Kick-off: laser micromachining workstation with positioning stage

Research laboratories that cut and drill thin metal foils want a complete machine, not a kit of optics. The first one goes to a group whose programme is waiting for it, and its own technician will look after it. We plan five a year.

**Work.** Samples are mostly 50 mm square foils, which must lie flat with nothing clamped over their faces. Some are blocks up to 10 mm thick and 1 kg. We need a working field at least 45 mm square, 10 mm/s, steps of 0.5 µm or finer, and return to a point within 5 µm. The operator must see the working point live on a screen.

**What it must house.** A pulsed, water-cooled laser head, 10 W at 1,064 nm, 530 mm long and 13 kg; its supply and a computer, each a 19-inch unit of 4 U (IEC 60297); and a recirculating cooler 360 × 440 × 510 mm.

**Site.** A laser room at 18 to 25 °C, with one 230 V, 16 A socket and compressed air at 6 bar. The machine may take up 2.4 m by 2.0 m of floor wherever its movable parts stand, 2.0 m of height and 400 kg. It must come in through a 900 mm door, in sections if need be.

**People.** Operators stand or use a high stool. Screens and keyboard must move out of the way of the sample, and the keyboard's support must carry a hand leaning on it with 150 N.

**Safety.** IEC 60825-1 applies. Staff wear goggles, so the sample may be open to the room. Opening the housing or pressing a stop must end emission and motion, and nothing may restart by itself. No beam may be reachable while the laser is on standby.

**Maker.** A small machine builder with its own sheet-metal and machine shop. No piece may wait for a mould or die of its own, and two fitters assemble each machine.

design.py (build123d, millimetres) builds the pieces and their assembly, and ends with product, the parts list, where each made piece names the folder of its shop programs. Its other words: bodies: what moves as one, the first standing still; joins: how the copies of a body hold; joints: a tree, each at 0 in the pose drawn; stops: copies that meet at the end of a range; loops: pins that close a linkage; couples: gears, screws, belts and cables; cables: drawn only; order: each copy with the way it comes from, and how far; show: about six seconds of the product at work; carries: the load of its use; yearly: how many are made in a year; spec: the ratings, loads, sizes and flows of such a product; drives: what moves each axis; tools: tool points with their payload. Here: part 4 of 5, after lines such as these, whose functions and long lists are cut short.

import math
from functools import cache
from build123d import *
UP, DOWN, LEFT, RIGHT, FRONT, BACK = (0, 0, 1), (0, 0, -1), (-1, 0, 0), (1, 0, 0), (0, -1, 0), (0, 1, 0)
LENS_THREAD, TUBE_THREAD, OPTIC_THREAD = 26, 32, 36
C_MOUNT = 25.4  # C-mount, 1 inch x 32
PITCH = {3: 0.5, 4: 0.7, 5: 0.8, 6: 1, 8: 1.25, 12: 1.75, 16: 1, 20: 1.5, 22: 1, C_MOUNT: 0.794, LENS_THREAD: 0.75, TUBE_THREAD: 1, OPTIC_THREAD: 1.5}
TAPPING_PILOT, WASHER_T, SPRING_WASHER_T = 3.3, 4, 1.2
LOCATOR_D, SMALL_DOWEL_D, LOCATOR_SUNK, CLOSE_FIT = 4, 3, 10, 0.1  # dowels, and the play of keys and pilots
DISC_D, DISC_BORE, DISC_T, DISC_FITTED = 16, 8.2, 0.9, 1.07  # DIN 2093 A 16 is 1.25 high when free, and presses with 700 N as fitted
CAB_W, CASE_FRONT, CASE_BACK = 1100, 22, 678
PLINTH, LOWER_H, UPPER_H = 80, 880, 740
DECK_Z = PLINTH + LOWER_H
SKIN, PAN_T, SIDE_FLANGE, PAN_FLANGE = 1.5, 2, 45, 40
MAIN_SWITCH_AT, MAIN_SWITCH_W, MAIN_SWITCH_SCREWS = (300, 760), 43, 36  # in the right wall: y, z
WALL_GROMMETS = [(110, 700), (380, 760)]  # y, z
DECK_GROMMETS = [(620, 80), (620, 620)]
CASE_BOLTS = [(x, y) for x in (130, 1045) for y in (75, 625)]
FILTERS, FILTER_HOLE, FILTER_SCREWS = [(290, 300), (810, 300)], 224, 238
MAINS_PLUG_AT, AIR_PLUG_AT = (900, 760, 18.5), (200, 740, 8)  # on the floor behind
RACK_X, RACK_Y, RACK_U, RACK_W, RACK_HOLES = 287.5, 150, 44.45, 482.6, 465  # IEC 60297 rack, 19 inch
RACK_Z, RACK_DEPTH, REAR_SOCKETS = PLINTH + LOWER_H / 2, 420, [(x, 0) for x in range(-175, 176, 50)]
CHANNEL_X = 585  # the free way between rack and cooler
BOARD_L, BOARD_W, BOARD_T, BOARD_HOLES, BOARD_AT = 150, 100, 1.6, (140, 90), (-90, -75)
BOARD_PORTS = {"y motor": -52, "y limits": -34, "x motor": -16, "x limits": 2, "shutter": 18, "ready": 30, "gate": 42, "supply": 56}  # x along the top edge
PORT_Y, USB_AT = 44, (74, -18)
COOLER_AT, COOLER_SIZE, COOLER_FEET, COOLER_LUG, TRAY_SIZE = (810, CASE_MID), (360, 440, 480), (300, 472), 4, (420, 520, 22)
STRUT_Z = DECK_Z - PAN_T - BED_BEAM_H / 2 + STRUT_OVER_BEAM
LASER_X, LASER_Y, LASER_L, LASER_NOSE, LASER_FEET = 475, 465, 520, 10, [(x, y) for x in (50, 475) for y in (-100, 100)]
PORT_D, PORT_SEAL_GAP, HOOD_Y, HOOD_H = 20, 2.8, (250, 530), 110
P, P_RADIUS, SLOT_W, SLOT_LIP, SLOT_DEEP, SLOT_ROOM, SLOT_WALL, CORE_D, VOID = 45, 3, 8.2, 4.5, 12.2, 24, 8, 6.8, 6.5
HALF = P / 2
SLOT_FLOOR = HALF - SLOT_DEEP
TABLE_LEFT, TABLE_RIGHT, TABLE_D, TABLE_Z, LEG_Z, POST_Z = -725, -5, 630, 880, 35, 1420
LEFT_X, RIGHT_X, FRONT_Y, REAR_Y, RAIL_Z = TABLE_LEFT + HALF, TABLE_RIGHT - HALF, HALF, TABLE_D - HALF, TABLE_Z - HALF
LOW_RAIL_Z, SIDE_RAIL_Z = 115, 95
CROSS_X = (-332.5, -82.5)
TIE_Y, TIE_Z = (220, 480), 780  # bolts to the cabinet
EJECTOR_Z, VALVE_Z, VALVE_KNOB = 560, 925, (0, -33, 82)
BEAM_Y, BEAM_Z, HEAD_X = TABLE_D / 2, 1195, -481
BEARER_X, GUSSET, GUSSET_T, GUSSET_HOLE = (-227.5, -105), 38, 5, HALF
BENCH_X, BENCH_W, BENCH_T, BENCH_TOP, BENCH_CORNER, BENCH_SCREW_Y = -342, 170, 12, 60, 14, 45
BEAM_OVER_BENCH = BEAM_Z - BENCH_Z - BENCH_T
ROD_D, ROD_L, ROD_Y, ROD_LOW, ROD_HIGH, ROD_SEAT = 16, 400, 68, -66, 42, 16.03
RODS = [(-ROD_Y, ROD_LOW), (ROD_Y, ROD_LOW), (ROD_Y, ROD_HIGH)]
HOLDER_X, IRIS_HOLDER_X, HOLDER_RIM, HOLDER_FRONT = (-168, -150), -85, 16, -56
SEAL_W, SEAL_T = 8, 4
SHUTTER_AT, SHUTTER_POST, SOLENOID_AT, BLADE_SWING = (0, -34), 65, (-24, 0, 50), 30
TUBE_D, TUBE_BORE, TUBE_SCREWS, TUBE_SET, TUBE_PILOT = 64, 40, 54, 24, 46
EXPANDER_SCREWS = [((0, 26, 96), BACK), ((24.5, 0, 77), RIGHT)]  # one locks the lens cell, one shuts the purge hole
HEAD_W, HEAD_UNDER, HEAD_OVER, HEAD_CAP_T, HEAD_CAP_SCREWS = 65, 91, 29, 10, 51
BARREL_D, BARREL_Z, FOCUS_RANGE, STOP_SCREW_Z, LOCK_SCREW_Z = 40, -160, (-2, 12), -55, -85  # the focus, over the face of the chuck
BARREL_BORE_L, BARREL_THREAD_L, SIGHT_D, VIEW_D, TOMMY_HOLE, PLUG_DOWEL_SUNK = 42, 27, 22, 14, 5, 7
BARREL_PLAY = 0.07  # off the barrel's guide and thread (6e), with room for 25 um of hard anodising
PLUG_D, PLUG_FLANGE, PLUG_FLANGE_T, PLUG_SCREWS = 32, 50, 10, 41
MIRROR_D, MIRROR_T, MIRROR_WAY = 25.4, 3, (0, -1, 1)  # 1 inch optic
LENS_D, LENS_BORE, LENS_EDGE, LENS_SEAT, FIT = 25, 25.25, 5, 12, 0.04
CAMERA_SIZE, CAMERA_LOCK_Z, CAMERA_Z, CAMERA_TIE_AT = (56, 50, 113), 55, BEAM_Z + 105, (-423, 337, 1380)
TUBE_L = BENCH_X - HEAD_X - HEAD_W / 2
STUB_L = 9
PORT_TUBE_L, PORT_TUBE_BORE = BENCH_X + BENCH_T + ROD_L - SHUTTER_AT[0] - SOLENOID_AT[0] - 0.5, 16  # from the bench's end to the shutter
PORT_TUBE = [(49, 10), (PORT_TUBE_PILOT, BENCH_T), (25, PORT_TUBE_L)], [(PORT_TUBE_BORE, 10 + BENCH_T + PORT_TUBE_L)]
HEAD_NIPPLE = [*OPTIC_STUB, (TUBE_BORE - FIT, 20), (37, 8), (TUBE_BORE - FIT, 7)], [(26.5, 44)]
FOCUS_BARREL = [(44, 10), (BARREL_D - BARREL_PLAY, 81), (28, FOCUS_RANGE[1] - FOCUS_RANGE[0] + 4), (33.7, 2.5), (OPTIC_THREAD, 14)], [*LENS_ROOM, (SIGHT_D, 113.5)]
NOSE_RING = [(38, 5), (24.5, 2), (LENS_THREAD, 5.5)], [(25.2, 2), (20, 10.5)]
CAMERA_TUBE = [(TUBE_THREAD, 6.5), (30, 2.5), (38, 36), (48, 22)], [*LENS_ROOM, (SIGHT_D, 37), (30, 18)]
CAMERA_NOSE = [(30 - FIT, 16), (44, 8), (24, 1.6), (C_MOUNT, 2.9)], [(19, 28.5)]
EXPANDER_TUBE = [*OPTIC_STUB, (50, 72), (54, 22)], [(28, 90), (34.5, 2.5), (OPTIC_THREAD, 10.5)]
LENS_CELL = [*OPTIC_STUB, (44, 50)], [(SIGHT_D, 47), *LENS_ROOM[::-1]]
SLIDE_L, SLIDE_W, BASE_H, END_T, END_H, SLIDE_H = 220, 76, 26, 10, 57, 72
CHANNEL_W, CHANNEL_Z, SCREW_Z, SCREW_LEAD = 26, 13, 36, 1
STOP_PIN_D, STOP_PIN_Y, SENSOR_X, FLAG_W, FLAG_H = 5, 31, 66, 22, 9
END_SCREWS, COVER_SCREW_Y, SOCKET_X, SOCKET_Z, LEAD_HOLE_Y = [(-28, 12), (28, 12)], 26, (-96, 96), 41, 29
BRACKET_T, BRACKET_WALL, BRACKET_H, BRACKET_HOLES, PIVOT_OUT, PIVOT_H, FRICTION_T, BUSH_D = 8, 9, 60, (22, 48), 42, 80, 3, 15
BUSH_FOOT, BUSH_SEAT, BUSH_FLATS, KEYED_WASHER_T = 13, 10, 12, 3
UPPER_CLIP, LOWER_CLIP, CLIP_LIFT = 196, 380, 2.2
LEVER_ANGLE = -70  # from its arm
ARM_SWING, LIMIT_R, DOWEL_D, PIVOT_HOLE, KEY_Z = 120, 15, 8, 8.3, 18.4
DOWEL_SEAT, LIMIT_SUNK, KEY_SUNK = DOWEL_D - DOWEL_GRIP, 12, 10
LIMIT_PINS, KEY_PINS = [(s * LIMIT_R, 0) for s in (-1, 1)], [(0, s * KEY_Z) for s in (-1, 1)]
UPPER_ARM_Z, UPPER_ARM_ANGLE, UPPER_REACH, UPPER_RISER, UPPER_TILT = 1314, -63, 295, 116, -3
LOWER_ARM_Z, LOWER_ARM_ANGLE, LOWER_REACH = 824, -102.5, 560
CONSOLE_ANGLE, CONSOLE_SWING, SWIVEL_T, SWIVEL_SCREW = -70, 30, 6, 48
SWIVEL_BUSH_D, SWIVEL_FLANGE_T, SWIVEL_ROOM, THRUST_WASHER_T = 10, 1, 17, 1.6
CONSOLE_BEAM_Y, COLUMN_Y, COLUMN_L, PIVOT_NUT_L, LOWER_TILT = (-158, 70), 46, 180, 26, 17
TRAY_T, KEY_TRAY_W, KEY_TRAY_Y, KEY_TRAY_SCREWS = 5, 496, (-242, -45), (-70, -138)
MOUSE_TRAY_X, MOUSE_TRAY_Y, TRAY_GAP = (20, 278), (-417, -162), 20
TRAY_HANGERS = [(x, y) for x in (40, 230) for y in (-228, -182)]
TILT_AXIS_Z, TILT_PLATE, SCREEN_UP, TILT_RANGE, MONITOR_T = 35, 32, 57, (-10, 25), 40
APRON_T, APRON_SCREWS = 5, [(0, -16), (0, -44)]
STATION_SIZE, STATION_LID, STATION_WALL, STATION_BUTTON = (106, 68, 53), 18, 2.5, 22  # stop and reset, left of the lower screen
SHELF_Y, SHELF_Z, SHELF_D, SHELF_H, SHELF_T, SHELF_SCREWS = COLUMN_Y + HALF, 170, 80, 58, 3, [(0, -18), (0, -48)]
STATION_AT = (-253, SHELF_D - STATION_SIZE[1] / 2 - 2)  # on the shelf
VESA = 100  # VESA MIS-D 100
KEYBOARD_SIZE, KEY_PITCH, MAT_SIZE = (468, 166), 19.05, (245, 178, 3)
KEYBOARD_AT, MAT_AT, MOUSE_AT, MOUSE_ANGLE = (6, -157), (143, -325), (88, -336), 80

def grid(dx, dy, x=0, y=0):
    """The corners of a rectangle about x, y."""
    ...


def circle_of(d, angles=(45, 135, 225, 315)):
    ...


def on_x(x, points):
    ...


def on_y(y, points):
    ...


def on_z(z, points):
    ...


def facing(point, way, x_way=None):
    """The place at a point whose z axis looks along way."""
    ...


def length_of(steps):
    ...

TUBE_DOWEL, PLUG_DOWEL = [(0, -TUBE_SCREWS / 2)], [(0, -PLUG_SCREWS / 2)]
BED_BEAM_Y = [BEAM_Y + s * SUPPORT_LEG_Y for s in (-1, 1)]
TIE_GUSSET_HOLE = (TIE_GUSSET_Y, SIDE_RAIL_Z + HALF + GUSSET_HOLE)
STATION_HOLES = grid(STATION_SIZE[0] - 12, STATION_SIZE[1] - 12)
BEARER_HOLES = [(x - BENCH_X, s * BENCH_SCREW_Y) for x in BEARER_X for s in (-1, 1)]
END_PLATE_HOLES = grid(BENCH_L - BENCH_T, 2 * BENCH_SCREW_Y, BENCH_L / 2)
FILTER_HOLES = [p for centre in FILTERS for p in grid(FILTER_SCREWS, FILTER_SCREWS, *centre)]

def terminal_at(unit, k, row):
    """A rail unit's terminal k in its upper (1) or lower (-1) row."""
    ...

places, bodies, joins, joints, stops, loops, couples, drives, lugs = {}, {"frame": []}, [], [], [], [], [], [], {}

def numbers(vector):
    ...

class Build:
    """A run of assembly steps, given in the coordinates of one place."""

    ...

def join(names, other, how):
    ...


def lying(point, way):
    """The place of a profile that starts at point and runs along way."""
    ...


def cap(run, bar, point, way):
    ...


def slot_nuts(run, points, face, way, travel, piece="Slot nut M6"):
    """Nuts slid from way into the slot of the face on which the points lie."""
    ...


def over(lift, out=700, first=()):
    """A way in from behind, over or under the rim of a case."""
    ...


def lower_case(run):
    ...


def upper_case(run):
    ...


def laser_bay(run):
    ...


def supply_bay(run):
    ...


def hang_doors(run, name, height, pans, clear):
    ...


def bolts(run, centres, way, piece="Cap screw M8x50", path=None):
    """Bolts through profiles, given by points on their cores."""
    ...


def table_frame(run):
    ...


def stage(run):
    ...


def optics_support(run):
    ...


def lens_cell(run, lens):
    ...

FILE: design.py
def rod_bench(run):
    """In coordinates whose x axis is the beam."""
    left, right, top = BENCH_X + BENCH_T, BENCH_X + BENCH_T + ROD_L, -BEAM_OVER_BENCH
    bench = run.aside()
    end = bench.put("Bench end", Pos(BENCH_X, 0))
    spout = bench.aside(lying((BENCH_X - TUBE_L, 0, 0), RIGHT))
    tube = spout.put("Beam tube")
    for z, way in ((LOCATOR_SUNK, DOWN), (TUBE_L - LOCATOR_SUNK, UP)):
        join(spout.fit("Dowel 4x16", on_z(z, TUBE_DOWEL), way), tube, "press")
    bench.take("beam tube", spout, LEFT)
    bench.fit("Cap screw M4x20", on_x(left, circle_of(TUBE_SCREWS)), RIGHT)
    bench.fit("Bench rod", on_x(left, RODS), RIGHT)
    bench.fit("Button screw M6x20", on_x(BENCH_X, RODS), LEFT)
    output, entry, iris = (bench.aside(Pos(x, 0)) for x in (*HOLDER_X, IRIS_HOLDER_X))
    output.put("Lens holder")
    output.put("Expander tube", lying((STUB_L, 0, 0), LEFT), LEFT)
    lens_cell(output.at(lying((2 * STUB_L - length_of(EXPANDER_TUBE), 0, 0), LEFT)), "Collimating lens")
    for point, way in EXPANDER_SCREWS:
        output.at(lying((STUB_L, 0, 0), LEFT)).fit("Set screw M4x8", [point], way)
    entry.put("Lens holder")
    lens_cell(entry.at(lying((BENCH_T - STUB_L, 0, 0), RIGHT)), "Diverging lens")
    iris.put("Iris holder")
    iris.step([iris.add("Iris body", lying((BENCH_T - STUB_L, 0, 0), RIGHT)), iris.add("Iris ring", lying((BENCH_T + 28, 0, 0), RIGHT))], RIGHT)
    for name, group, x, rods in (("expander", output, HOLDER_X[0], RODS), ("entry lens", entry, HOLDER_X[1], RODS), ("iris", iris, IRIS_HOLDER_X, RODS[:2])):
        bench.take(name, group, RIGHT, 400)
        for y, z in rods:
            side = math.copysign(1, y)
            bench.fit("Set screw M5x8", [(x + BENCH_T / 2, y + side * HOLDER_RIM, z)], (0, side, 0))
    inlet = bench.put("Bench end", Pos(right, 0), RIGHT)
    bench.fit("Button screw M6x20", on_x(right + BENCH_T, RODS), RIGHT)
    join(bench.put("Port tube", lying((right - PORT_TUBE_L + length_of(PORT_TUBE), 0, 0), LEFT), RIGHT, 120), inlet, "glue")  # epoxy
    foot = bench.aside(Pos(0, 0, top))
    base = foot.put("Bench base", Pos(BENCH_X, 0, -BENCH_T))
    foot.put("Optical post", Pos(*SHUTTER_AT))
    foot.fit("Cap screw M6x16", [(*SHUTTER_AT, 7 - BENCH_T)], DOWN)
    shutter = foot.at(Pos(*SHUTTER_AT, SHUTTER_POST))
    _, *actuator = shutter.step([shutter.add("Shutter body"), shutter.add("Shutter solenoid"), shutter.add("Shutter blade", body="shutter")])
    shutter.joint("shutter", "hinge", "frame", SOLENOID_AT, RIGHT, [0, BLADE_SWING])
    drives.append({"joint": "shutter", "by": actuator, "rated": 0.02, "peak": 0.05, "speed": 1500})
    join(foot.fit("Base seal", [((left + right) / 2, s * (BENCH_W - SEAL_W) / 2, 0) for s in (-1, 1)]), base, "glue")
    bench.take("bench base", foot, DOWN, 200)
    bench.fit("Cap screw M6x16", [(BENCH_X + x, y, top - BENCH_T + 7) for x, y in END_PLATE_HOLES], DOWN)
    join(bench.put("End seal", Pos(BENCH_X + BENCH_T - SEAL_W, 0), UP, 200), end, "glue")
    run.take("rod bench", bench, [(0, 0, 5), (-500, 0, 0)])
    run.fit("Cap screw M6x16", [(BENCH_X + x, y, top - 7) for x, y in BEARER_HOLES], UP, 25)

def bending_head(run):
    head, half = run.aside(), HEAD_W / 2
    body = head.put("Head block")
    join(head.fit("Dowel 3x12", on_x(PLUG_DOWEL_SUNK - half, PLUG_DOWEL), LEFT), body, "press")
    join(head.put("Head nipple", lying((half - STUB_L, 0, 0), RIGHT), RIGHT), body, "glue")  # thread lock
    plug = head.aside(lying((-half - PLUG_FLANGE_T, 0, 0), RIGHT))
    carrier = plug.put("Mirror plug")
    seat_place = facing((0, 0, PLUG_FLANGE_T + half), MIRROR_WAY)
    join(plug.at(seat_place).put("Dichroic mirror", Pos(0, 0, -MIRROR_T)), carrier, "glue")
    head.take("mirror plug", plug, LEFT)
    head.fit("Cap screw M3x16", on_x(-half - PLUG_FLANGE_T, circle_of(PLUG_SCREWS)), LEFT)
    head.fit("Mirror knob", [(-half - PLUG_FLANGE_T, 0, 0)], LEFT)

    objective = head.aside(Pos(0, 0, BARREL_Z), "focus")
    barrel, nose = objective.put("Focus barrel"), LENS_SEAT - LENS_EDGE - length_of(NOSE_RING)
    objective.put("Objective lens", Pos(0, 0, LENS_SEAT - LENS_EDGE), DOWN)
    ring = objective.put("Nose ring", Pos(0, 0, nose), DOWN)
    join(objective.put("Cover glass", Pos(0, 0, nose), DOWN), ring, "glue")
    head.take("objective", objective, DOWN)  # low-outgassing optical grease on guide and thread
    stop, = head.fit("Cap screw M4x18", [(0, -half, STOP_SCREW_Z)], FRONT)
    lock, = head.fit("Thumb screw", [(0, -(BARREL_D - BARREL_PLAY) / 2 - 16, LOCK_SCREW_Z)], FRONT)
    turns = [360 * end / PITCH[OPTIC_THREAD] for end in FOCUS_RANGE]
    head.joint("focus", "screw", "frame", (0, 0, BARREL_BORE_L - HEAD_UNDER), UP, turns, [(barrel, stop)] * 2, pitch=PITCH[OPTIC_THREAD], holds_by=[lock, barrel])

    top = HEAD_OVER + HEAD_CAP_T
    head.put("Head cap")
    head.fit("Cap screw M4x12", on_z(top - 4.5, grid(HEAD_CAP_SCREWS, HEAD_CAP_SCREWS)))
    viewer = head.aside(Pos(0, 0, top - STUB_L))
    viewer.put("Camera tube")
    viewer.put("Camera lens", Pos(0, 0, LENS_SEAT - LENS_EDGE), DOWN)
    viewer.put("Blocking filter", Pos(0, 0, LENS_SEAT - LENS_EDGE - 2), DOWN)
    viewer.put("Retaining ring", Pos(0, 0, LENS_SEAT - LENS_EDGE - 5), DOWN)
    viewer.put("Camera nose", Pos(0, 0, length_of(CAMERA_TUBE) - 16))
    viewer.fit("Thumb screw", [((30 - FIT) / 2 + 16, 0, CAMERA_LOCK_Z)], RIGHT)
    viewer.fit("Set screw M4x8", [(0, -(30 - FIT) / 2 - 8, CAMERA_LOCK_Z)], FRONT)
    head.take("viewer", viewer)
    camera = head.at(Pos(0, 0, CAMERA_Z - BEAM_Z))
    case, *_ = camera.step([camera.add("Camera"), camera.add("Camera foot", facing((0, -CAMERA_SIZE[1] / 2, 0), FRONT)),
                            camera.add("Camera side cover", facing((CAMERA_SIZE[0] / 2, 0, 42), RIGHT))])
    join([camera.put("Video plug", Pos(-8, 0, CAMERA_SIZE[2] + 4)), camera.put("Power plug", Pos(14, 0, CAMERA_SIZE[2]))], case, "press")  # a bayonet and a sprung contact
    run.take("head", head, LEFT)
    for way in (FRONT, BACK):
        run.fit("Set screw M5x12", [(half + TUBE_SET, way[1] * (37 / 2 + 12), 0)], way)


def disc_springs(run, nested):
    """Two sets of nested discs, rim to rim, that press on z = 0 and on the screw's head; returns their fitted height."""
    height = 2 * (DISC_FITTED + (nested - 1) * DISC_T)
    for k in range(nested):
        run.put("Disc spring", Pos(0, 0, k * DISC_T))
    for k in reversed(range(nested)):
        run.put("Disc spring", facing((0, 0, height - k * DISC_T), DOWN))
    return height


def swivel_arm(run, name, z, angle, reach, clip, **more):
    """Hangs an arm between two brackets on the post, and returns the run on top of its far end."""
    pivot = run.at(Pos(RIGHT_X, -PIVOT_OUT, z))
    face, turn = PIVOT_H / 2 + FRICTION_T, Rot(0, 0, angle)
    slot_nuts(pivot, [(0, PIVOT_OUT, s * (face + h)) for s in (-1, 1) for h in BRACKET_HOLES], FRONT, UP, POST_Z - z + 120)
    arm = pivot.aside(turn, name)
    hub = arm.put("Pivot block")
    join(arm.fit("Dowel 8x20", on_x(HALF - KEY_SUNK, KEY_PINS), RIGHT), hub, "press")
    bar = arm.put(name.capitalize(), lying((HALF, 0, 0), RIGHT), RIGHT)
    bolts(arm, [(0, 0, 0)], LEFT)
    for x, under in ((0, hub), (clip, bar)):
        join(arm.fit("Cable clip", [(x, -HALF, 0)], FRONT), under, "glue")
    for way in (DOWN, UP):
        pins = arm.fit("Dowel 8x20", on_z(way[2] * (PIVOT_H / 2 - LIMIT_SUNK), LIMIT_PINS), way)
        join(pins + arm.fit("Pivot bush", [(0, 0, way[2] * (PIVOT_H / 2 - BUSH_SEAT))], way), hub, "press")
        pad, = arm.fit("Friction pad", [(0, 0, way[2] * PIVOT_H / 2)], way)
    for s in (-1, 1):
        bracket = pivot.put("Swivel bracket", Rot(0, 90 - 90 * s, 0) * Pos(0, 0, face), [(0, 0, 15 * s), (0, -100, 0)])
        pivot.fit("Cap screw M6x20", [(0, PIVOT_OUT - BRACKET_WALL, s * (face + h)) for h in BRACKET_HOLES], FRONT)
        if s < 0:
            pivot.take(name, arm, [(0, 0, 15), (0, -100, 0)])
    moving, outer = pivot.at(turn, name), face + BRACKET_T + KEYED_WASHER_T + WASHER_T
    for way in (DOWN, UP):
        moving.fit("Keyed washer", [(0, 0, way[2] * (face + BRACKET_T))], way)
        moving.fit("Washer M8", [(0, 0, way[2] * (outer - WASHER_T))], way)  # thick, for it bridges the bush
    under = moving.at(facing((0, 0, -outer), DOWN))
    join(under.fit("Cap screw M8x45", [(0, 0, disc_springs(under, 1))], UP, 60), hub, "glue")  # 700 N set the friction; thread lock
    moving.put("Clamp lever", Pos(0, 0, outer) * Rot(0, 0, LEVER_ANGLE))
    span = [-90 + s * ARM_SWING / 2 - angle for s in (-1, 1)]
    pivot.joint(name, "hinge", "frame", (0, 0, 0), UP, span, [(pins[0], bracket)] * 2, holds_by=[pad, bracket], **more)
    return moving.at(Pos(reach, 0, HALF)), bar


def monitor(run, name, tilt, pieces):
    axis = Pos(0, 0, TILT_AXIS_Z) * Rot(-tilt, 0, 0)
    slot_nuts(run, on_x(-HALF, APRON_SCREWS), LEFT, UP, 80)
    pair = run.step([run.add("Tilt fork"), run.add("Tilt plate", axis, name)])
    run.fit("Cap screw M6x16", on_x(-HALF - APRON_T, APRON_SCREWS), LEFT)
    back = run.at(axis * facing((0, -TILT_PLATE, SCREEN_UP), FRONT), name)
    back.step([back.add(piece, Pos(0, 0, z)) for piece, z in pieces])
    back.fit("Cap screw M4x12", on_z(-4, grid(VESA, VESA)), DOWN, 20)
    run.joint(name, "hinge", run.body, (0, 0, TILT_AXIS_Z), LEFT, [end - tilt for end in TILT_RANGE], [pair, pair], holds_by=pair)


def control_station(run):
    slot_nuts(run, on_y(0, SHELF_SCREWS), BACK, UP, 90)
    run.put("Station shelf", way=BACK)
    run.fit("Button screw M6x12", on_y(SHELF_T, SHELF_SCREWS), BACK)
    box = run.at(Pos(*STATION_AT))
    box.put("Station base")
    box.fit("Button screw M4x8", on_z(-SHELF_T, STATION_HOLES), DOWN, 70)
    lid = box.aside(Pos(0, 0, STATION_SIZE[2]))
    lid.put("Station lid", Rot(180, 0, 0))
    for piece, side in (("Stop button", -1), ("Reset button", 1)):
        lid.fit(piece, [(side * STATION_BUTTON, 0, 0)], UP, 50)
        lid.fit("Panel nut", [(side * STATION_BUTTON, 0, -STATION_WALL)], DOWN, 50)
    box.take("station lid", lid)
    box.fit("Cap screw M4x25", on_z(STATION_SIZE[2], STATION_HOLES))


def console(run):
    tip, bar = swivel_arm(run, "lower arm", LOWER_ARM_Z, LOWER_ARM_ANGLE, LOWER_REACH, LOWER_CLIP, after={"upper arm": 33, "console": -20})
    slot_nuts(tip, [(-SWIVEL_SCREW, 0, 0)], UP, RIGHT, 100)
    cap(tip, bar, (HALF, 0, -HALF), RIGHT)
    for way in (UP, DOWN):
        join(bolts(tip, [(0, 0, -HALF)], way, "Swivel bush"), bar, "press")
    plate = tip.put("Swivel plate")
    tip.fit("Flat screw M6x16", [(-SWIVEL_SCREW, 0, SWIVEL_T)])
    top = tip.at(Pos(0, 0, SWIVEL_T + FRICTION_T + P) * Rot(0, 0, CONSOLE_ANGLE - LOWER_ARM_ANGLE), "console")
    pad = top.put("Friction pad", Pos(0, 0, -P - FRICTION_T) * Rot(0, 0, -90))
    desk = top.aside()
    beam = desk.put("Console beam", lying((0, CONSOLE_BEAM_Y[0], -HALF), BACK))
    pins = desk.put_all("Dowel 8x40", [Pos(0, r, -P - FRICTION_T - 3.5) for r, _ in LIMIT_PINS], DOWN)
    join(pins, beam, "press")
    slot_nuts(desk, [(0, y, 0) for y in KEY_TRAY_SCREWS], UP, FRONT, 120, "Slot nut M5")
    for y, way in zip(CONSOLE_BEAM_Y, (FRONT, BACK)):
        cap(desk, beam, (0, y, -HALF), way)
    desk.put("Console column", Pos(0, COLUMN_Y))
    bolts(desk, [(0, COLUMN_Y, -HALF)], DOWN)
    top.take("console", desk)
    head = top.put("Pivot head", way=FRONT)
    under = top.at(facing((0, 0, -P - FRICTION_T - SWIVEL_T - HALF - SLOT_FLOOR - SWIVEL_FLANGE_T - THRUST_WASHER_T), DOWN))
    under.put("Thrust washer", Pos(0, 0, -THRUST_WASHER_T))  # it turns on the bush's flange
    join(under.fit("Cap screw M8x110", [(0, 0, disc_springs(under, 2))], UP, 130), head, "glue")  # 1400 N set the friction; thread lock
    cap(top, head, (0, 0, PIVOT_NUT_L), UP)
    top.joint("console", "hinge", "lower arm", (0, 0, -P), UP, [-CONSOLE_SWING, CONSOLE_SWING], [(pins[0], plate)] * 2, holds_by=[pad, plate])
    trays = top.aside()
    low = trays.put("Mouse tray", Pos(0, 0, -TRAY_GAP - TRAY_T))
    trays.fit("Tray spacer", on_z(-TRAY_GAP, TRAY_HANGERS))
    high = trays.put("Keyboard tray")
    trays.fit("Flat screw M5x30", on_z(TRAY_T, TRAY_HANGERS))
    top.take("trays", trays)
    top.fit("Flat screw M5x16", [(0, y, TRAY_T) for y in KEY_TRAY_SCREWS])
    control_station(top.at(Pos(0, SHELF_Y, SHELF_Z)))
    monitor(top.at(Pos(0, COLUMN_Y, COLUMN_L)), "lower tilt", LOWER_TILT, [("Lower monitor", 0), ("Lower screen", MONITOR_T - 8)])
    join(top.put("Keyboard", Pos(*KEYBOARD_AT, TRAY_T), FRONT, 250), high, "rests")
    mat = top.put("Mouse mat", Pos(*MAT_AT, -TRAY_GAP), FRONT, 250)
    join(mat, low, "rests")
    join(top.put("Mouse", Pos(*MOUSE_AT, MAT_SIZE[2] - TRAY_GAP) * Rot(0, 0, MOUSE_ANGLE)), mat, "rests")


def camera_screen(run):
    tip, bar = swivel_arm(run, "upper arm", UPPER_ARM_Z, UPPER_ARM_ANGLE, UPPER_REACH, UPPER_CLIP, after={"lower arm": -47})
    cap(tip, bar, (HALF, 0, -HALF), RIGHT)
    tip.put("Screen riser")
    bolts(tip, [(0, 0, -HALF)], DOWN)
    monitor(tip.at(Pos(0, 0, UPPER_RISER)), "upper tilt", UPPER_TILT, [("Upper monitor", 0), ("Upper bezel", 0), ("Upper screen", MONITOR_T - 8)])
    cap(run, "Console post-1", (RIGHT_X, FRONT_Y, POST_Z), UP)


def workstation():
    run = Build()
    lower, upper = run.at(Pos(0, 0, PLINTH)), run.at(Pos(0, 0, DECK_Z))
    lower_pans, case = lower_case(lower), upper.aside()
    upper_pans = upper_case(case)
    run.take("upper case", case)
    upper.fit("Button screw M8x12", on_z(PAN_T, CASE_BOLTS), path=over(70))
    upper.fit("Nut M8", on_z(-PAN_T, CASE_BOLTS), DOWN, path=over(-90))
    upper.fit("Deck grommet", on_z(-PAN_T, DECK_GROMMETS))
    laser_bay(run)
    table = run.aside()
    table_frame(table)
    stage(table)
    optics_support(table)
    ejector = (RIGHT_X, TABLE_D - P, EJECTOR_Z)
    table.put("Ejector", Pos(*ejector), FRONT)
    table.fit("Cap screw M6x16", [Vector(ejector) + 5 * Vector(FRONT)], FRONT)
    ties = [(REAR_Y, TIE_Z), *[(y, SIDE_RAIL_Z) for y in TIE_Y]]
    bolts(table, on_x(RIGHT_X, ties), LEFT, path=over(-40, first=[(-100, 0, 0)]))
    table.fit("Cap screw M6x20", on_x(TABLE_RIGHT - GUSSET_T, [TIE_GUSSET_HOLE]), LEFT)
    table.fit("Tie spacer", on_x(TABLE_RIGHT, [*ties, TIE_GUSSET_HOLE]), RIGHT)
    run.take("table", table, LEFT)
    run.fit("Nut M8", on_x(SKIN, ties[:1]) + on_x(SKIN + PAN_T, ties[1:]), RIGHT, path=over(60, first=[(80, 0, 0)]))
    run.fit("Nut M6", on_x(SKIN, [TIE_GUSSET_HOLE]), RIGHT, path=over(60, first=[(80, 0, 0)]))
    struts = [(y, STRUT_Z) for y in BED_BEAM_Y]  # optics and laser stand on one frame
    run.fit("Strut", on_x(0, struts), LEFT, path=[(0, 700, 0)])
    bolts(run, on_x(CROSS_X[1], struts), LEFT, "Cap screw M8x110", [(-135, 0, 0), (0, 700, 0)])
    supply_bay(run)
    rod_bench(run.at(Pos(0, BEAM_Y, BEAM_Z)))
    bending_head(run.at(Pos(HEAD_X, BEAM_Y, BEAM_Z)))
    arms_aside = {"upper arm": -37}
    hang_doors(lower, "Lower", LOWER_H, lower_pans, arms_aside)
    hang_doors(upper, "Upper", UPPER_H, upper_pans, arms_aside)
    lower.fit("Air filter", on_y(CASE_BACK + SKIN, FILTERS), BACK)
    lower.fit("Tapping screw", on_y(CASE_BACK + SKIN + 3, FILTER_HOLES), BACK)
    console(run)
    camera_screen(run)
    run.put("Cable tie", facing(CAMERA_TIE_AT, (1, -2, 6)), RIGHT)
    run.put("Air plug", facing(AIR_PLUG_AT, LEFT))
    run.put("Mains plug", facing(MAINS_PLUG_AT, RIGHT))
    return run.steps


order = workstation()


BLACK_LEAD, GREY_LEAD, WHITE_LEAD, EARTH_LEAD, WATER_HOSE = "black rubber", "grey plastic", "white plastic", "#9ab82a plastic", "blue plastic"
MAINS_CORES, LOW_CORES = ("brown plastic", "blue plastic", EARTH_LEAD), ("red plastic", "black plastic", "white plastic", "green plastic")
BEND, LANE = 4.5, 6.5  # bend radius in diameters, spacing in a bundle
PLATE_TOP, GAP_X, REAR_RUN_Y, FRONT_RUN = TABLE_Z - P, -28, {"Computer": 625, "Laser supply": 655}, (70, 690)


def at(copy, *points):
    """Points in a copy's own coordinates, with the body that carries them."""
    piece, count = copy.rsplit("-", 1)
    body = next(name for name, copies in bodies.items() if copy in copies)
    return [(body, (places[piece][int(count) - 1] * Pos(*p)).position) for p in points]


def fixed(*points, lane=None):
    """Points on the frame; the lanes of a bundle stay apart whichever way it runs."""
    i, j = divmod(lane or 0, 3)
    shift = Vector() if lane is None else LANE * Vector(i - 1, j - 1, (i + j) % 3 - 1)
    return [("frame", Vector(p) + shift) for p in points]


def cable(d, finish, *runs, bend=BEND):
    """A cable along corners, each rounded. It hangs free where it passes from body to body."""
    owners, corners = zip(*[corner for run in runs for corner in run])
    legs = [b - a for a, b in zip(corners, corners[1:])]
    through = [(owners[0], corners[0], legs[0])]
    for k, (before, after) in enumerate(zip(legs, legs[1:]), 1):
        room = min(before.length / (1 + (k > 1)), after.length / (1 + (k < len(legs) - 1)))
        cut = min(room, bend * d * math.tan(math.radians(before.get_angle(after)) / 2))
        for leg, side in ((before, -1), (after, 1)):
            if owners[k + side] == owners[k]:
                through.append((owners[k], corners[k] + leg.normalized() * side * cut, leg))
    through.append((owners[-1], corners[-1], legs[-1]))
    through = [a for a, b in zip(through, through[1:]) if (a[1] - b[1]).length > 1] + through[-1:]
    return {"d": d, "finish": finish, "through": [[body, numbers(point), numbers(way.normalized())] for body, point, way in through]}


def terminal(unit, k, row, rise):
    """Out of a rail unit's terminal, and up or down in front of the units."""
    x, y, z = terminal_at(unit, k, row)
    return at(f"{unit}-1", (x, y, z), (x, y - 21, z), (x, y - 21, z + row * rise))


def jumper(start, end, row, rise, colours=MAINS_CORES):
    return cores(colours, 2.8, terminal(*start, row, rise) + terminal(*end, row, rise)[::-1])


def port(name, rise):
    """Up from a terminal block of the motion board."""
    return at("Motion board-1", *[(BOARD_PORTS[name], PORT_Y + y, BOARD_T + 3) for y in (0, rise)])


def rear_socket(unit, k, z):
    """Down from a height, and into a socket on the back of a rack unit."""
    (_, end), = at(f"{unit}-1", (REAR_SOCKETS[k][0], RACK_DEPTH + 8, 0))
    return fixed((end.X, REAR_RUN_Y[unit], z), (end.X, REAR_RUN_Y[unit], end.Z), end)


def through_wall(grommet, lane):
    """Out of the cabinet into the gap beside the table."""
    return fixed(*[(x, *WALL_GROMMETS[grommet]) for x in (50, GAP_X)], lane=lane)


def from_computer(k):
    y, z = WALL_GROMMETS[1]
    return rear_socket("Computer", k, z)[::-1] + fixed((RACK_X + REAR_SOCKETS[k][0], y, z), lane=k) + through_wall(1, k)


def to_the_back(lane, unit="Laser supply"):
    return fixed((CHANNEL_X, *FRONT_RUN), (CHANNEL_X, REAR_RUN_Y[unit], FRONT_RUN[1]), lane=lane)


def up_through_deck(lane, z):
    return fixed((*DECK_GROMMETS[0], DECK_Z - 90), (*DECK_GROMMETS[0], z), lane=lane)


def stage_cable(lane, name, *runs):
    y, z = 92 + 6 * lane, TABLE_Z + 2.5
    across = fixed((GAP_X, y, z), (CROSS_X[0] - P, y, z), (-440, y + 45, PLATE_TOP + 2.5))
    return cable(4, BLACK_LEAD, port(name, 45 + 5 * lane), through_wall(0, lane), across, *runs)


def plug(copy, drop):
    return at(copy, (0, -18 - drop, 18), (0, -18, 18))


def cores(colours, d, run):
    """Single wires side by side along one run."""
    lanes = [(1, 1, 1), (1, -1, -1), (-1, 1, -1), (-1, -1, 1)]
    return [cable(d, colour, [(body, point + Vector(lane) * d / 2) for body, point in run]) for lane, colour in zip(lanes, colours)]


def slide_leads(k):
    """From the sockets of a slide to its motor and its two limit switches."""
    base, (left, right), wall, z, floor = f"Slide base-{k}", SOCKET_X, 7 - SLIDE_W / 2, SOCKET_Z, CHANNEL_Z + 4
    tail = SLIDE_L / 2 + END_T + 29
    yield from cores(LOW_CORES, 1.2, at(base, (right, wall, z), (right, -24, z), (right, -10, z + 9), (right, 8, z + 9), (right, LEAD_HOLE_Y, z), (tail, LEAD_HOLE_Y, z), (tail, LEAD_HOLE_Y, 8), (tail, 16, 8)))
    yield from cores(LOW_CORES[:3], 1, at(base, (left + 2, wall, z), (left + 2, -10, z), (left + 2, -3, floor), (-SENSOR_X - 6, -3, floor)))
    yield from cores(LOW_CORES[:3], 1, at(base, (left - 2, wall, z), (left - 2, -9, z), (left - 2, -9, floor), (10, -9, floor), (30, 0, floor), (SENSOR_X - 20, 0, floor)))


def console_cable(d, finish, start, z, *end):
    """Round the post, through the clips of the lower arm at the height z, and on to the console."""
    y = -HALF - CLIP_LIFT - d / 2
    round_post = fixed((-75, 110, 760 + z), (-110, 20, 760 + z), (-110, 10, 790 + z))
    return cable(d, finish, start, round_post, at("Pivot block-1", (-15, y, z), (LOWER_CLIP + 30, y, z), (LOWER_CLIP + 50, y - 8, z + 45)), *end)


def through_tie(side):
    return at("Cable tie-1", (1.5 * side, 0, 14), (1.5 * side, 0, 0))


def up_the_post(y):
    return fixed((GAP_X, 75 + y, 790), (GAP_X, 75 + y, 930), (-62, 50 + y, 1060), (-71, y, 1210), (-88, y + 10, 1255), (-88, y + 10, 1305))


def door_switch(k, side):
    return at(f"Door switch-{k}", (8 * side, 20, -40), (8 * side, 55, -40))


def interlock_socket(side):
    return at("Interlock socket-1", (2.5 * side, 0, -7), (2.5 * side, 0, -300))


def earth_lug(name, side=0):
    """Down from a ring terminal."""
    (body, point), (_, out) = at(lugs[name], (side, 0, 3), (side, 0, 18))
    return [(body, point + Vector(0, 0, -6)), (body, point + Vector(0, 0, -25)), (body, out + Vector(0, 0, -70))]


def water_hose(k):
    (x, y), z = DECK_GROMMETS[1], DECK_Z + 55 + 12 * k
    start = at("Laser head-1", *[(LASER_L + out, 15 + 30 * k, 60) for out in (15, 55)])
    turn, x, y = start[1][1], x + 9, y + 12 * k - 6
    end = at("Cooler-1", *[(60 + 40 * k, 170, COOLER_SIZE[2] + up) for up in (200 + 12 * k, 55)])
    return cable(10, WATER_HOSE, start, fixed((turn.X, turn.Y, z), (x, y, z), (x, y, end[0][1].Z)), end)


# Rails
#   230 V 16 A: mains plug, gland, main switch, isolator, filter, fused terminal row. From there: the laser supply's controls (0.3 A, always on),
#               its diode stage (3.2 A, through the contactor), cooler (2.6 A), computer (1.3 A), roof fan (0.3 A) and the two
#               rail supplies (0.6 A). No mains leaves the cabinet.
#   24 V 5 A:   Supply 24 V through the safety relay to the contactor's coil (0.2 A) and the motion board's J1 (1.5 A, fused 2 A).
#   12 V 10 A:  Supply 12 V through the fuse row to the camera (0.25 A, fused 1 A) and the two monitors (2.9 and 2.1 A, fused 4 A each).
#   5 V 1 A:    converter U1 on the motion board, for its logic; D10 keeps USB power off the 24 V rail.
# Loads and inputs
#   Y and X motors, rated 1 A: drivers A2 and A3 (2 A, set to 0.4 A), J2 and J4, four-core cables to 5 A plugs. They have no brakes or encoders.
#   Limit switches, two a slide: inputs J3 and J5, four-core cables to five-pin plugs, which don't fit the motors' sockets.
#   Shutter solenoid: Q1, J6. Laser gate, an optocoupler: Q3, J8. Computer: USB to A1, coaxial cable from the camera.
#   Laser supply: the computer starts it, sets its power and reads its meter and faults by RS-232, with the doors shut.
#       The head's red pilot beam stays on with the doors open, and the mirrors are set by it. The supply's lamp output feeds the beacon.
#   Cooler: flow switch and 40 C cut-out, in series, to the laser supply's coolant interlock.
#   Two stop buttons, on the console and the left wall, four door switches and one at each back: two channels in series to the safety relay. It cuts motors
#       and shutter, opens both channels of the laser supply's interlock, and drops the contactor.
#   Remote interlock, on the right wall: in both channels of that chain. Its plug is bridged until the room's door contact is wired to it.
#   Reset button, on the console: to the safety relay, in series with the contactor's mirror contact, so that a welded contactor allows no reset.
#   Ready contact of the safety relay: J7. When it opens, latch U2 shuts off drivers, shutter and gate, and A1 drops the job.
#       Reset leaves U2 off; only a new start from the computer sets it, and the stage then seeks home first.
# Earth: the mains cord ends on the plate's own screw; from there wires run to the filter and the terminal row, whose cables
# each have an earth core, and to the studs of both cases, with straps to the fan's plate, both backs and the four doors.
# A sheathed cable is drawn to one terminal, without its fanned-out cores, and the ties inside the cabinet are left out
cables = [
    # Mains
    cable(10, BLACK_LEAD, at("Mains plug-1", (0, 0, 70), (0, 0, 270)), at("Mains gland-1", (0, 0, 70), (0, 0, -50 - SKIN)), at("Main switch-1", (MAIN_SWITCH_W / 2, 0, 50))),
    cable(10, BLACK_LEAD, at("Main switch-1", (-MAIN_SWITCH_W / 2, 0, 50), (-190, 0, 50)), fixed((660, 110, 790), (540, 110, 790))),
    *[cable(3, colour, terminal("Isolator", k, 1, 24 + 2 * k), fixed((500, 110 + k, 829 + 2 * k), (515, 108 + 2 * k, 792), (540, 108 + 2 * k, 792))) for k, colour in ((0, "brown plastic"), (2, "blue plastic"))],
    cable(3, EARTH_LEAD, earth_lug("plate", 3), fixed((512, 110, 546), (512, 110, 788), (540, 110, 788))),
    *jumper(("Isolator", 1), ("Mains filter", 2), -1, 30, MAINS_CORES[:2]),
    *jumper(("Mains filter", 1), ("Terminal row", 5), 1, 60),
    *jumper(("Terminal row", 6), ("Contactor", 2), 1, 50),
    *jumper(("Terminal row", 7), ("Supply 24 V", 1), 1, 40),
    *jumper(("Terminal row", 8), ("Supply 12 V", 0), 1, 30),
    cable(6.5, GREY_LEAD, terminal("Contactor", 2, -1, 42), to_the_back(0), rear_socket("Laser supply", 4, 670)),
    cable(6.5, GREY_LEAD, terminal("Terminal row", 6, -1, 58), to_the_back(5), rear_socket("Laser supply", 5, 680)),
    cable(6.5, GREY_LEAD, terminal("Terminal row", 7, -1, 50), to_the_back(1, "Computer"), rear_socket("Computer", 7, 690)),
    cable(6.5, GREY_LEAD, terminal("Terminal row", 8, -1, 42), to_the_back(2), at("Cooler-1", (-140, 305, 560), (-140, 305, 420), (-140, COOLER_SIZE[1] / 2, 420))),
    cable(6.5, GREY_LEAD, terminal("Terminal row", 4, 1, 70), up_through_deck(0, 1520), at("Fan ring-1", (0, 0, -180), (0, 0, -130))),
    # 24 V and the stop circuit
    *jumper(("Supply 24 V", 1), ("Safety relay", 0), -1, 30, LOW_CORES[:2]),
    *jumper(("Safety relay", 1), ("Contactor", 1), 1, 30, LOW_CORES[:2]),
    *jumper(("Safety relay", 3), ("Contactor", 0), -1, 22, LOW_CORES[2:]),  # mirror contact
    cable(4, GREY_LEAD, terminal("Safety relay", 2, -1, 56), port("ready", 38)[::-1]),
    cable(4, GREY_LEAD, terminal("Safety relay", 3, 1, 20), to_the_back(6), rear_socket("Laser supply", 2, 650)),  # interlock
    console_cable(6, BLACK_LEAD, terminal("Safety relay", 2, 1, 20) + fixed((330, 60, 850), (90, 60, 850), (90, 103, 694)) + through_wall(0, 0), 11.5, at("Station base-1", (0, 0, -90), (0, 0, -20))),
    cable(4, GREY_LEAD, terminal("Safety relay", 1, -1, 64), port("supply", 26)[::-1]),
    cable(4, GREY_LEAD, terminal("Safety relay", 0, 1, 58), door_switch(1, -1)[::-1]),
    cable(4, GREY_LEAD, door_switch(1, 1), fixed((456, 110, 865)), door_switch(5, 1)[::-1]),  # to the lower back, under the bed's beams
    cable(4, GREY_LEAD, door_switch(5, -1), fixed((644, 110, 865)), door_switch(2, -1)[::-1]),
    cable(4, GREY_LEAD, door_switch(2, 1), interlock_socket(-1)[::-1]),
    cable(4, GREY_LEAD, interlock_socket(1), up_through_deck(1, 1630), door_switch(4, 1)[::-1]),
    cable(4, GREY_LEAD, door_switch(4, -1), door_switch(6, -1)[::-1]),  # to the upper back
    cable(4, GREY_LEAD, door_switch(6, 1), door_switch(3, 1)[::-1]),
    cable(4, GREY_LEAD, door_switch(3, -1), fixed((118, 79, 1630)), at("Stop button-1", (-50, 0, -118), (0, 0, -118), (0, 0, -40))),
    # Motion board
    stage_cable(3, "y motor", fixed((-537, 155, PLATE_TOP + 2.5)), plug("Slide plug-1", 20.5)),
    stage_cable(2, "y limits", fixed((-565, 149, PLATE_TOP + 2.5), (-565, 340, PLATE_TOP + 2.5)), plug("Limit plug-1", 20.5)),
    stage_cable(1, "x limits", fixed((-590, 143, PLATE_TOP + 2.5), (-580, 320, PLATE_TOP + 2.5), (-640, 320, PLATE_TOP + 2.5), (-640, 280, PLATE_TOP + 15)), plug("Limit plug-2", 20)),
    cable(4, BLACK_LEAD, port("x motor", 65), through_wall(0, 4), fixed((GAP_X, 116, TABLE_Z + 2.5), (-400, 116, TABLE_Z + 2.5), (-410, 170, TABLE_Z - 20)), plug("Slide plug-2", 20)),
    *slide_leads(1),
    *slide_leads(2),
    cable(4, BLACK_LEAD, port("shutter", 70), through_wall(0, 5), fixed((GAP_X, 125, 900), (GAP_X, 200, 1100)), at("Shutter solenoid-1", (-15, -80, 50), (-15, -19, 50))),
    cable(4, BLACK_LEAD, port("gate", 32), to_the_back(3), rear_socket("Laser supply", 3, 660)),
    cable(4, BLACK_LEAD, at("Motion board-1", *[(USB_AT[0] + x, USB_AT[1], BOARD_T + 4) for x in (0, 70)]), to_the_back(4, "Computer"), rear_socket("Computer", 5, 680)),
    # Laser: serial link, coolant interlock, beacon, umbilical and water
    cable(5, GREY_LEAD, *[at(unit, *[(REAR_SOCKETS[6][0], RACK_DEPTH + out, 0) for out in outs]) for unit, outs in (("Computer-1", (8, 40)), ("Laser supply-1", (40, 8)))]),
    cable(4, GREY_LEAD, at("Cooler-1", (-140, COOLER_SIZE[1] / 2, 385), (-140, 290, 385)), fixed((200, 640, 470)), rear_socket("Laser supply", 1, 430)),
    cable(4, GREY_LEAD, at("Beacon base-1", (0, 0, -12), (0, 0, -55)), up_through_deck(2, 1640)[::-1], to_the_back(7), rear_socket("Laser supply", 0, 640)),
    cable(14, BLACK_LEAD, at("Laser head-1", (LASER_L + 15, -35, 60), (LASER_L + 70, -35, 60), (LASER_L + 70, -35, -70)),
          fixed(*[(DECK_GROMMETS[1][0] - 8, DECK_GROMMETS[1][1], z) for z in (1050, 850)]), rear_socket("Laser supply", 7, 700)[1:]),
    water_hose(0),
    water_hose(1),
    # 12 V and the camera
    *jumper(("Supply 12 V", 2), ("Fuse row", 1), 1, 20, LOW_CORES[:2]),
    cable(3, BLACK_LEAD, at("Video plug-1", (0, 0, 48), (4, 0, 77), (84, 0, 75), (79, 10, 0)),
          through_tie(-1), fixed((-432, 352, 1340), (-400, 358, 1160), (-395, 360, 1065), (-428, 430, 950), (-410, 470, 883), (-360, 470, 883), (-60, 470, 883), (GAP_X, 470, 883), (GAP_X, 400, 800)), from_computer(0)[::-1], bend=14),
    cable(3, BLACK_LEAD, at("Power plug-1", (22, 0, 17), (46, 0, 17)),
          through_tie(1), fixed((-429, 355, 1340), (-397, 361, 1160), (-392, 363, 1068), (-368, 420, 1000), (-385, 478, 883), (GAP_X, 478, 883), (GAP_X, 478, 700)),
          through_wall(0, 6)[::-1], terminal("Fuse row", 0, -1, 34)[::-1], bend=6),
    # Compressed air to the ejector; vacuum from there through the hand valve to the chuck
    cable(8, GREY_LEAD, at("Air plug-1", (0, 0, 40), (0, 0, 290)), fixed((-90, 660, 60), (-90, 660, 200), (-90, 555, 380)), at("Ejector-1", (-16, -30, -70), (-16, -30, 8))),
    cable(4, BLACK_LEAD, at("Ejector-1", (-39, -25, 50), (-80, -25, 50)), fixed((GAP_X, 510, 760), (GAP_X, 510, 883), (-270, 510, 883), (-270, 171, 895)), at("Vacuum valve-1", (62, -14, 34), (26, -14, 34)), bend=6),
    cable(4, BLACK_LEAD, at("Vacuum valve-1", (-26, -14, 34), (-50, -14, 34)), fixed((-382, 200, 838), (-382, 460, 838), (-575, 460, 838), (-565, 440, 940)), at("Hose fitting-1", (0, 0, 40), (0, 0, 18)), bend=6),
    # Screens, keyboard and mouse
    cable(7, WHITE_LEAD, from_computer(1), up_the_post(-6), at("Pivot block-2", (-20, -28.5, -4), (20, -28.5, -4), (90, -28.5, -15), (UPPER_CLIP - 20, -28.5, 2), (UPPER_CLIP + 20, -28.5, 2), (300, -28.5, 18), (345, -28.5, 45), (355, 30, 80)),
          at("Upper monitor-1", (60, -85, -40), (60, -85, 0))),
    cable(6, BLACK_LEAD, terminal("Fuse row", 1, -1, 42), through_wall(0, 7), up_the_post(2), at("Pivot block-2", (-20, -28.5, 4), (20, -28.5, 4), (130, -28.5, -4), (175, -28.5, 45), (190, 25, 75)), at("Upper monitor-1", (-100, -85, -40), (-100, -85, 0))),
    console_cable(6, WHITE_LEAD, from_computer(2), 5, at("Lower monitor-1", (-100, -60, -40), (-100, -60, 0))),
    console_cable(6, BLACK_LEAD, terminal("Fuse row", 2, -1, 50) + through_wall(0, 8), -1.5, at("Lower monitor-1", (-125, -60, -40), (-125, -60, 0))),
    console_cable(3, WHITE_LEAD, from_computer(3), -6.5, at("Keyboard-1", (-70, KEYBOARD_SIZE[1] / 2 + 50, 10), (-70, KEYBOARD_SIZE[1] / 2 + 35, 10), (-70, KEYBOARD_SIZE[1] / 2, 10))),
    console_cable(3, WHITE_LEAD, from_computer(4), -10, at("Mouse tray-1", (-70, -40, 10), (-70, -60, 10), (-5, -230, 10)), at("Mouse-1", (0, 92, 6), (0, 57, 8))),
    # Earth
    cable(3, EARTH_LEAD, earth_lug("plate", -3), fixed((470, 100, 480), (24, 100, 480)), earth_lug("lower left wall", 3)[::-1]),
    cable(3, EARTH_LEAD, earth_lug("lower right wall", 3), fixed((*DECK_GROMMETS[0], 670), lane=3), up_through_deck(3, 1060), earth_lug("upper right wall", 3)[::-1]),
    cable(3, EARTH_LEAD, earth_lug("upper right wall", -3), at(lugs["vent"], (0, 7, 295), (0, 7, 1))),
    cable(3, EARTH_LEAD, earth_lug("plate"), fixed((392, 67, 546)), terminal("Mains filter", 0, -1, 30)[1::-1]),
    *[cable(3, EARTH_LEAD, earth_lug(f"{case} {hand} wall"), earth_lug(f"{case} {hand} door")[::-1]) for case in ("lower", "upper") for hand in ("left", "right")],
    *[cable(3, EARTH_LEAD, earth_lug(f"{case} right wall"), earth_lug(f"{case} back")[::-1]) for case in ("lower", "upper")],
]


# Pieces


def thread(d, depth, points=((0, 0, 0),), way=UP, male=False, pitch=None):
    """Threads that run in from a face that looks along way."""
    return [{"male": male, "d": d, "pitch": pitch or PITCH[d], "from": list(p), "to": numbers(Vector(p) - depth * Vector(way))} for p in points]


def fine_threads(steps):
    """The optical threads among the steps of a turned piece."""
    found = []
    for side, male in zip(steps, (True, False)):
        z = 0
        for d, length in side:
            z += length
            if d in (C_MOUNT, LENS_THREAD, TUBE_THREAD, OPTIC_THREAD):
                found += thread(d, length, [(0, 0, z)], male=male)
    return found


def made(name, stock, threads=()):
    return {name: {"folder": name.lower().replace(" ", "_"), "material": stock[0], "finish": stock[1], **({"threads": threads} if threads else {})}}


def bought(name, finish=None, material=None, grams=None, threads=(), **more):
    facts = {"finish": finish, "material": material, "grams": grams, "threads": threads, **more}
    return {"bought": name, **{key: value for key, value in facts.items() if value}}


CASE_SHEET = "steel DC01", "#cdcdc3 paint"
CASE_STEEL = "mild steel S235", CASE_SHEET[1]
STAINLESS = "stainless steel 304", "stainless steel"
PROFILE = "aluminium 6063-T6", "anodised aluminium"
BRIGHT = "aluminium 6061-T6", "anodised aluminium"
BLACK = BRIGHT[0], "#1c1c1e anodised aluminium"
BLUE_GREY = BRIGHT[0], "#66717f anodised aluminium"
TRAY = "aluminium 5052-H32", "#dcdace paint"
FOAM = "foam", "black rubber"
SOCKET_SHELL = "nickel", "brass", 14, thread(16, 7, [(0, 0, 0), (0, 0, 9)], male=True)
PLUG_SHELL = "nickel", "brass", 30, thread(16, 6, [(0, 0, 9)])
HINGE = "concealed cabinet hinge, weld-on leaf, opens 95 degrees"
HANDLE = "lockable cabinet swing handle 168 x 36, quarter turn with detent"
BEACON = "amber LED beacon 70 mm, 24 V 3 W"
FAN = "external rotor motor with axial fan 300 mm, tube and guards, 230 V 70 W"
MOUNT_UNIT = "gimbal mirror mount on pedestal, sprung against two fine screws, with 25.4 mm mirror for 1064 nm"
GUIDE = "profile rail and carriage miniature 9, long, 100 long, 2.55 kN"
BALL_SCREW = "ball screw and preloaded nut 8 x 1, thread 168 long, 0.8 kN"
THRUST = "angular contact ball bearing 706 A, 6 x 17 x 6, of a matched face-to-face pair, ground for 50 N of preload"
MOTOR = "two-phase stepper motor, frame 42 (NEMA 17), 1 A, 0.26 N m"
VALVE = "hand valve 3/2 for vacuum, with push-in ports 4"
IRIS = "mounted iris diaphragm 1 to 12 mm, M36 x 1.5"
SHUTTER = "laser safety shutter with rotary solenoid actuator 24 V 5 W, spring closed"
CAMERA = "CCD video camera, C-mount, 12 V 3 W"
TILT_HEAD = "monitor tilt head for profile 45 with two-screw apron, torque hinge 6 N m, VESA 100"
UPPER_MONITOR = "17 inch LCD monitor, 12 V 35 W"
LOWER_MONITOR = "15 inch LCD monitor, 12 V 25 W"

pieces = {
    **made("Floor", CASE_SHEET),
    **made("Deck", CASE_SHEET),
    **made("Roof", CASE_SHEET),
    **made("Vent plate", CASE_SHEET),
    **made("Lower left wall", CASE_SHEET),
    **made("Lower right wall", CASE_SHEET),
    **made("Upper left wall", CASE_SHEET),
    **made("Upper right wall", CASE_SHEET),
    **made("Lower mullion", CASE_SHEET),
    **made("Upper mullion", CASE_SHEET),
    **made("Lower back", CASE_SHEET),
    **made("Upper back", CASE_SHEET),
    **made("Lower left door", CASE_SHEET),
    **made("Lower right door", CASE_SHEET),
    **made("Upper left door", CASE_SHEET),
    **made("Upper right door", CASE_SHEET),
    **made("Rack rail", CASE_SHEET),
    **made("Door strip", CASE_SHEET),
    **made("Mullion splice", CASE_SHEET),
    **made("Recess panel", ("steel DC01", "#b4b4aa paint")),
    **made("Recess ear", ("steel DC01", "#b4b4aa paint")),
    **made("Plinth rail", CASE_STEEL),
    **made("Door rail", CASE_STEEL),
    **made("Lower stile", CASE_STEEL),
    **made("Upper stile", CASE_STEEL),
    **made("Electrical plate", ("galvanised steel DX51D", "zinc steel")),
    **made("Drip tray", STAINLESS),
    **made("Tray end", STAINLESS),
    **made("Latch cam", STAINLESS),

    **made("Bench rod", STAINLESS),
    **made("Screw spacer", STAINLESS),
    **made("Motion board", ("FR4", "green plastic")),
    **made("Window upright", PROFILE),
    **made("Front leg", PROFILE),
    **made("Rear leg", PROFILE),
    **made("Wall leg", PROFILE),
    **made("Console post", PROFILE),
    **made("Front rail", PROFILE),
    **made("Rear rail", PROFILE),
    **made("Low rail", PROFILE),
    **made("Side rail", PROFILE),
    **made("Tie rail", PROFILE),
    **made("Cross rail", PROFILE),
    **made("Support leg", PROFILE),
    **made("Support head", PROFILE),
    **made("Support rail", PROFILE),
    **made("Bench bearer", PROFILE),
    **made("Upper arm", PROFILE),
    **made("Screen riser", PROFILE),
    **made("Lower arm", PROFILE),
    **made("Console beam", PROFILE),
    **made("Pivot head", PROFILE),
    **made("Console column", PROFILE),
    **made("Bed post", BRIGHT),
    **made("Optical bed", BRIGHT),
    **made("Slide base", BRIGHT),
    **made("Bearing housing", BRIGHT),
    **made("Bearing retainer", BRIGHT),
    **made("Saddle", BRIGHT),
    **made("Carriage", BRIGHT),
    **made("Vacuum chuck", BRIGHT),
    **made("Bench base", BRIGHT),
    **made("Bench end", BRIGHT),
    **made("Lens holder", BRIGHT, thread(OPTIC_THREAD, BENCH_T, way=LEFT)),
    **made("Iris holder", BRIGHT, thread(OPTIC_THREAD, BENCH_T, way=LEFT)),
    **made("Expander tube", BRIGHT, fine_threads(EXPANDER_TUBE)),
    **made("Head cap", BRIGHT, thread(TUBE_THREAD, HEAD_CAP_T, [(0, 0, HEAD_OVER)], DOWN)),
    **made("Mirror plug", BRIGHT),
    **made("Swivel bracket", BRIGHT),
    **made("Pivot block", BRIGHT),
    **made("Swivel plate", BRIGHT),
    **made("Table plate", (BRIGHT[0], "#97938a anodised aluminium")),
    **made("Lens cell", (BRIGHT[0], "#c9bd9e anodised aluminium"), fine_threads(LENS_CELL)),
    **made("Motor plate", BLUE_GREY),
    **made("Idler plate", BLUE_GREY),
    **made("Slide cover", (TRAY[0], BLUE_GREY[1])),
    **made("Beam tube", BLACK),
    **made("Head nipple", BLACK, fine_threads(HEAD_NIPPLE)),
    **made("Head block", BLACK, thread(OPTIC_THREAD, BARREL_THREAD_L, [(0, 0, BARREL_BORE_L - HEAD_UNDER)], DOWN) + thread(OPTIC_THREAD, STUB_L + 1, [(HEAD_W / 2, 0, 0)], RIGHT)),
    **made("Focus barrel", BLACK, fine_threads(FOCUS_BARREL)),
    **made("Camera tube", BLACK, fine_threads(CAMERA_TUBE)),
    **made("Camera nose", BLACK, fine_threads(CAMERA_NOSE)),
    **made("Nose ring", ("brass C360", "brass"), fine_threads(NOSE_RING)),
    **made("Pivot bush", ("phosphor bronze", "bronze")),
    **made("Friction pad", ("acetal (POM)", "black plastic")),
    **made("End seal", FOAM),
    **made("Base seal", FOAM),
    **made("Keyboard tray", TRAY),
    **made("Mouse tray", TRAY),
    **made("Station shelf", TRAY),
    **made("Door stay", STAINLESS),
    **made("Stay bracket", CASE_STEEL),
    **made("Bed beam", CASE_STEEL),
    **made("Beam end", CASE_STEEL),
    **made("Braced leg", PROFILE),
    **made("Optics hood", (TRAY[0], BLACK[1])),
    **made("Port seal", FOAM),
    **made("Keyed washer", STAINLESS),
    **made("Limit flag", (CASE_STEEL[0], "zinc steel")),
    **made("Port tube", BLACK),
    **made("Switch bracket", CASE_SHEET),
    "Cap screw M3x8": bought("ISO4762 M3x8"),
    "Cap screw M3x10": bought("ISO4762 M3x10"),
    "Cap screw M3x16": bought("ISO4762 M3x16"),
    "Cap screw M4x12": bought("ISO4762 M4x12"),
    "Cap screw M4x16": bought("ISO4762 M4x16"),
    "Cap screw M4x18": bought("ISO4762 M4x18", "zinc steel"),
    "Cap screw M4x20": bought("ISO4762 M4x20"),
    "Cap screw M4x25": bought("ISO4762 M4x25"),
    "Cap screw M4x30": bought("ISO4762 M4x30"),
    "Cap screw M5x8": bought("ISO4762 M5x8"),
    "Cap screw M5x10": bought("ISO4762 M5x10"),
    "Cap screw M6x16": bought("ISO4762 M6x16", "zinc steel"),
    "Cap screw M6x20": bought("ISO4762 M6x20", "zinc steel"),
    "Cap screw M6x25": bought("ISO4762 M6x25"),
    "Cap screw M8x25": bought("ISO4762 M8x25"),
    "Cap screw M8x45": bought("ISO4762 M8x45"),
    "Cap screw M8x50": bought("ISO4762 M8x50"),
    "Cap screw M8x110": bought("ISO4762 M8x110"),
    "Button screw M3x6": bought("ISO7380 M3x6"),
    "Button screw M4x8": bought("ISO7380 M4x8", "zinc steel"),
    "Button screw M6x12": bought("ISO7380 M6x12"),
    "Button screw M6x20": bought("ISO7380 M6x20"),
    "Button screw M8x12": bought("ISO7380 M8x12"),
    "Button screw M8x20": bought("ISO7380 M8x20"),
    "Flat screw M5x16": bought("ISO10642 M5x16"),
    "Flat screw M5x30": bought("ISO10642 M5x30"),
    "Flat screw M6x16": bought("ISO10642 M6x16"),
    "Set screw M3x6": bought("ISO4026 M3x6"),
    "Set screw M4x8": bought("ISO4026 M4x8"),
    "Set screw M5x8": bought("ISO4026 M5x8"),
    "Set screw M5x12": bought("ISO4026 M5x12", "zinc steel"),
    "Tapping screw": bought("TAPPING 4.2x9.5"),
    "Shoulder screw": bought("slotted shoulder screw DIN 923 M6 x 3", "zinc steel", "mild steel", 6, thread(6, 9, male=True)),
    "Nut M8": bought("ISO4032 M8"),
    "Nut M6": bought("ISO4032 M6"),
    "Lock nut": bought("ISO4035 M6x0.75"),
    "Washer M8": bought("heavy washer DIN 7349 M8, 21 x 8.4 x 4", "zinc steel", "mild steel", 9.1),
    "Thrust washer": bought("ISO7089 M8"),
    "Clinch nut M6": bought("CLINCH M6"),
    "Cage nut M6": bought("clip-in cage nut M6 for square hole 9.5", "zinc steel", "mild steel", 4.5, thread(6, 6, way=DOWN)),
    "Standoff": bought("STANDOFF M3x12"),
    "Stop pin": bought("hardened dowel pin ISO 8734 5 m6 x 40", "ground steel", "hardened steel", 6.1),
    "Bearing inner ring": bought("BEARING 696"),
    "Bearing outer ring": bought("BEARING 696"),
    "Thrust inner ring": bought(THRUST, "ground steel", "bearing steel", 1.6),
    "Thrust outer ring": bought(THRUST, "ground steel", "bearing steel", 5),
    "Spring washer": bought("ribbed conical spring lock washer M8, 13 x 8.4 x 1.2", "blackened steel", "spring steel", 0.7),
    "Disc spring": bought("disc spring DIN 2093 A, 16 x 8.2 x 0.9, free height 1.25, 1010 N", "blackened steel", "spring steel", 1.05),
    "Swivel bush": bought("flanged plain bush, PTFE on steel, 8 x 10 x 9.5, flange 15 x 1", "grey steel", "mild steel", 2.8),
    "Toothed washer": bought("toothed lock washer DIN 6798 M6", "zinc steel", "spring steel", 0.35),
    "Dowel 3x12": bought("hardened dowel pin ISO 8734 3 m6 x 12", "ground steel", "hardened steel", 0.66),
    "Dowel 4x16": bought("hardened dowel pin ISO 8734 4 m6 x 16", "ground steel", "hardened steel", 1.6),
    "Dowel 8x20": bought("hardened dowel pin ISO 8734 8 m6 x 20", "ground steel", "hardened steel", 7.8),
    "Dowel 8x40": bought("hardened dowel pin ISO 8734 8 m6 x 40", "ground steel", "hardened steel", 15.7),
    "Weld nut M8": bought("weld nut DIN 929 M8", "steel", "mild steel", 5.5, thread(8, 6.5, way=DOWN)),
    "Weld nut M12": bought("weld nut DIN 929 M12", "steel", "mild steel", 15, thread(12, 10, way=DOWN)),
    "Panel nut": bought("panel nut M22 x 1", "black plastic", "pa6", 2, thread(22, 5, way=DOWN)),
    "Gland nut": bought("gland lock nut M20 x 1.5", "grey plastic", "pa6", 2, thread(20, 5, way=DOWN)),
    "Socket nut": bought("panel nut M16 x 1", "nickel", "brass", 3, thread(16, 3, way=DOWN)),
    "Slot nut M6": bought("T-slot nut for profile, slot 8, M6, drop-in with ball, steel", "zinc steel", "mild steel", 13.8, thread(6, 7.6, [(0, 0, 1.2)])),
    "Slot nut M5": bought("T-slot nut for profile, slot 8, M5, drop-in with ball, steel", "zinc steel", "mild steel", 14.3, thread(5, 7.6, [(0, 0, 1.2)])),
    "Thumb screw": bought("knurled screw M4 x 16 with brass tip", "stainless steel", "stainless steel", 4, thread(4, 16, male=True)),
    "Mirror knob": bought("knurled knob 32 with stud M6 x 8", "black plastic", "pa6", 10, thread(6, 8, male=True)),
    "Tray spacer": bought("spacer sleeve 12 x 5.3 x 20", "aluminium", "aluminium", 5),
    "Tie spacer": bought("spacer sleeve 20 x 8.4 x 5", "aluminium", "aluminium", 3.5),
    "Strut": bought("spacer sleeve 20 x 8.4 x 60", "aluminium", "aluminium", 42),
    "Hood pillar": bought("optical post 12 x 110, M6 stud and thread", "aluminium", "aluminium", 33, thread(6, 14, [(0, 0, HOOD_H)]) + thread(6, 10, male=True)),
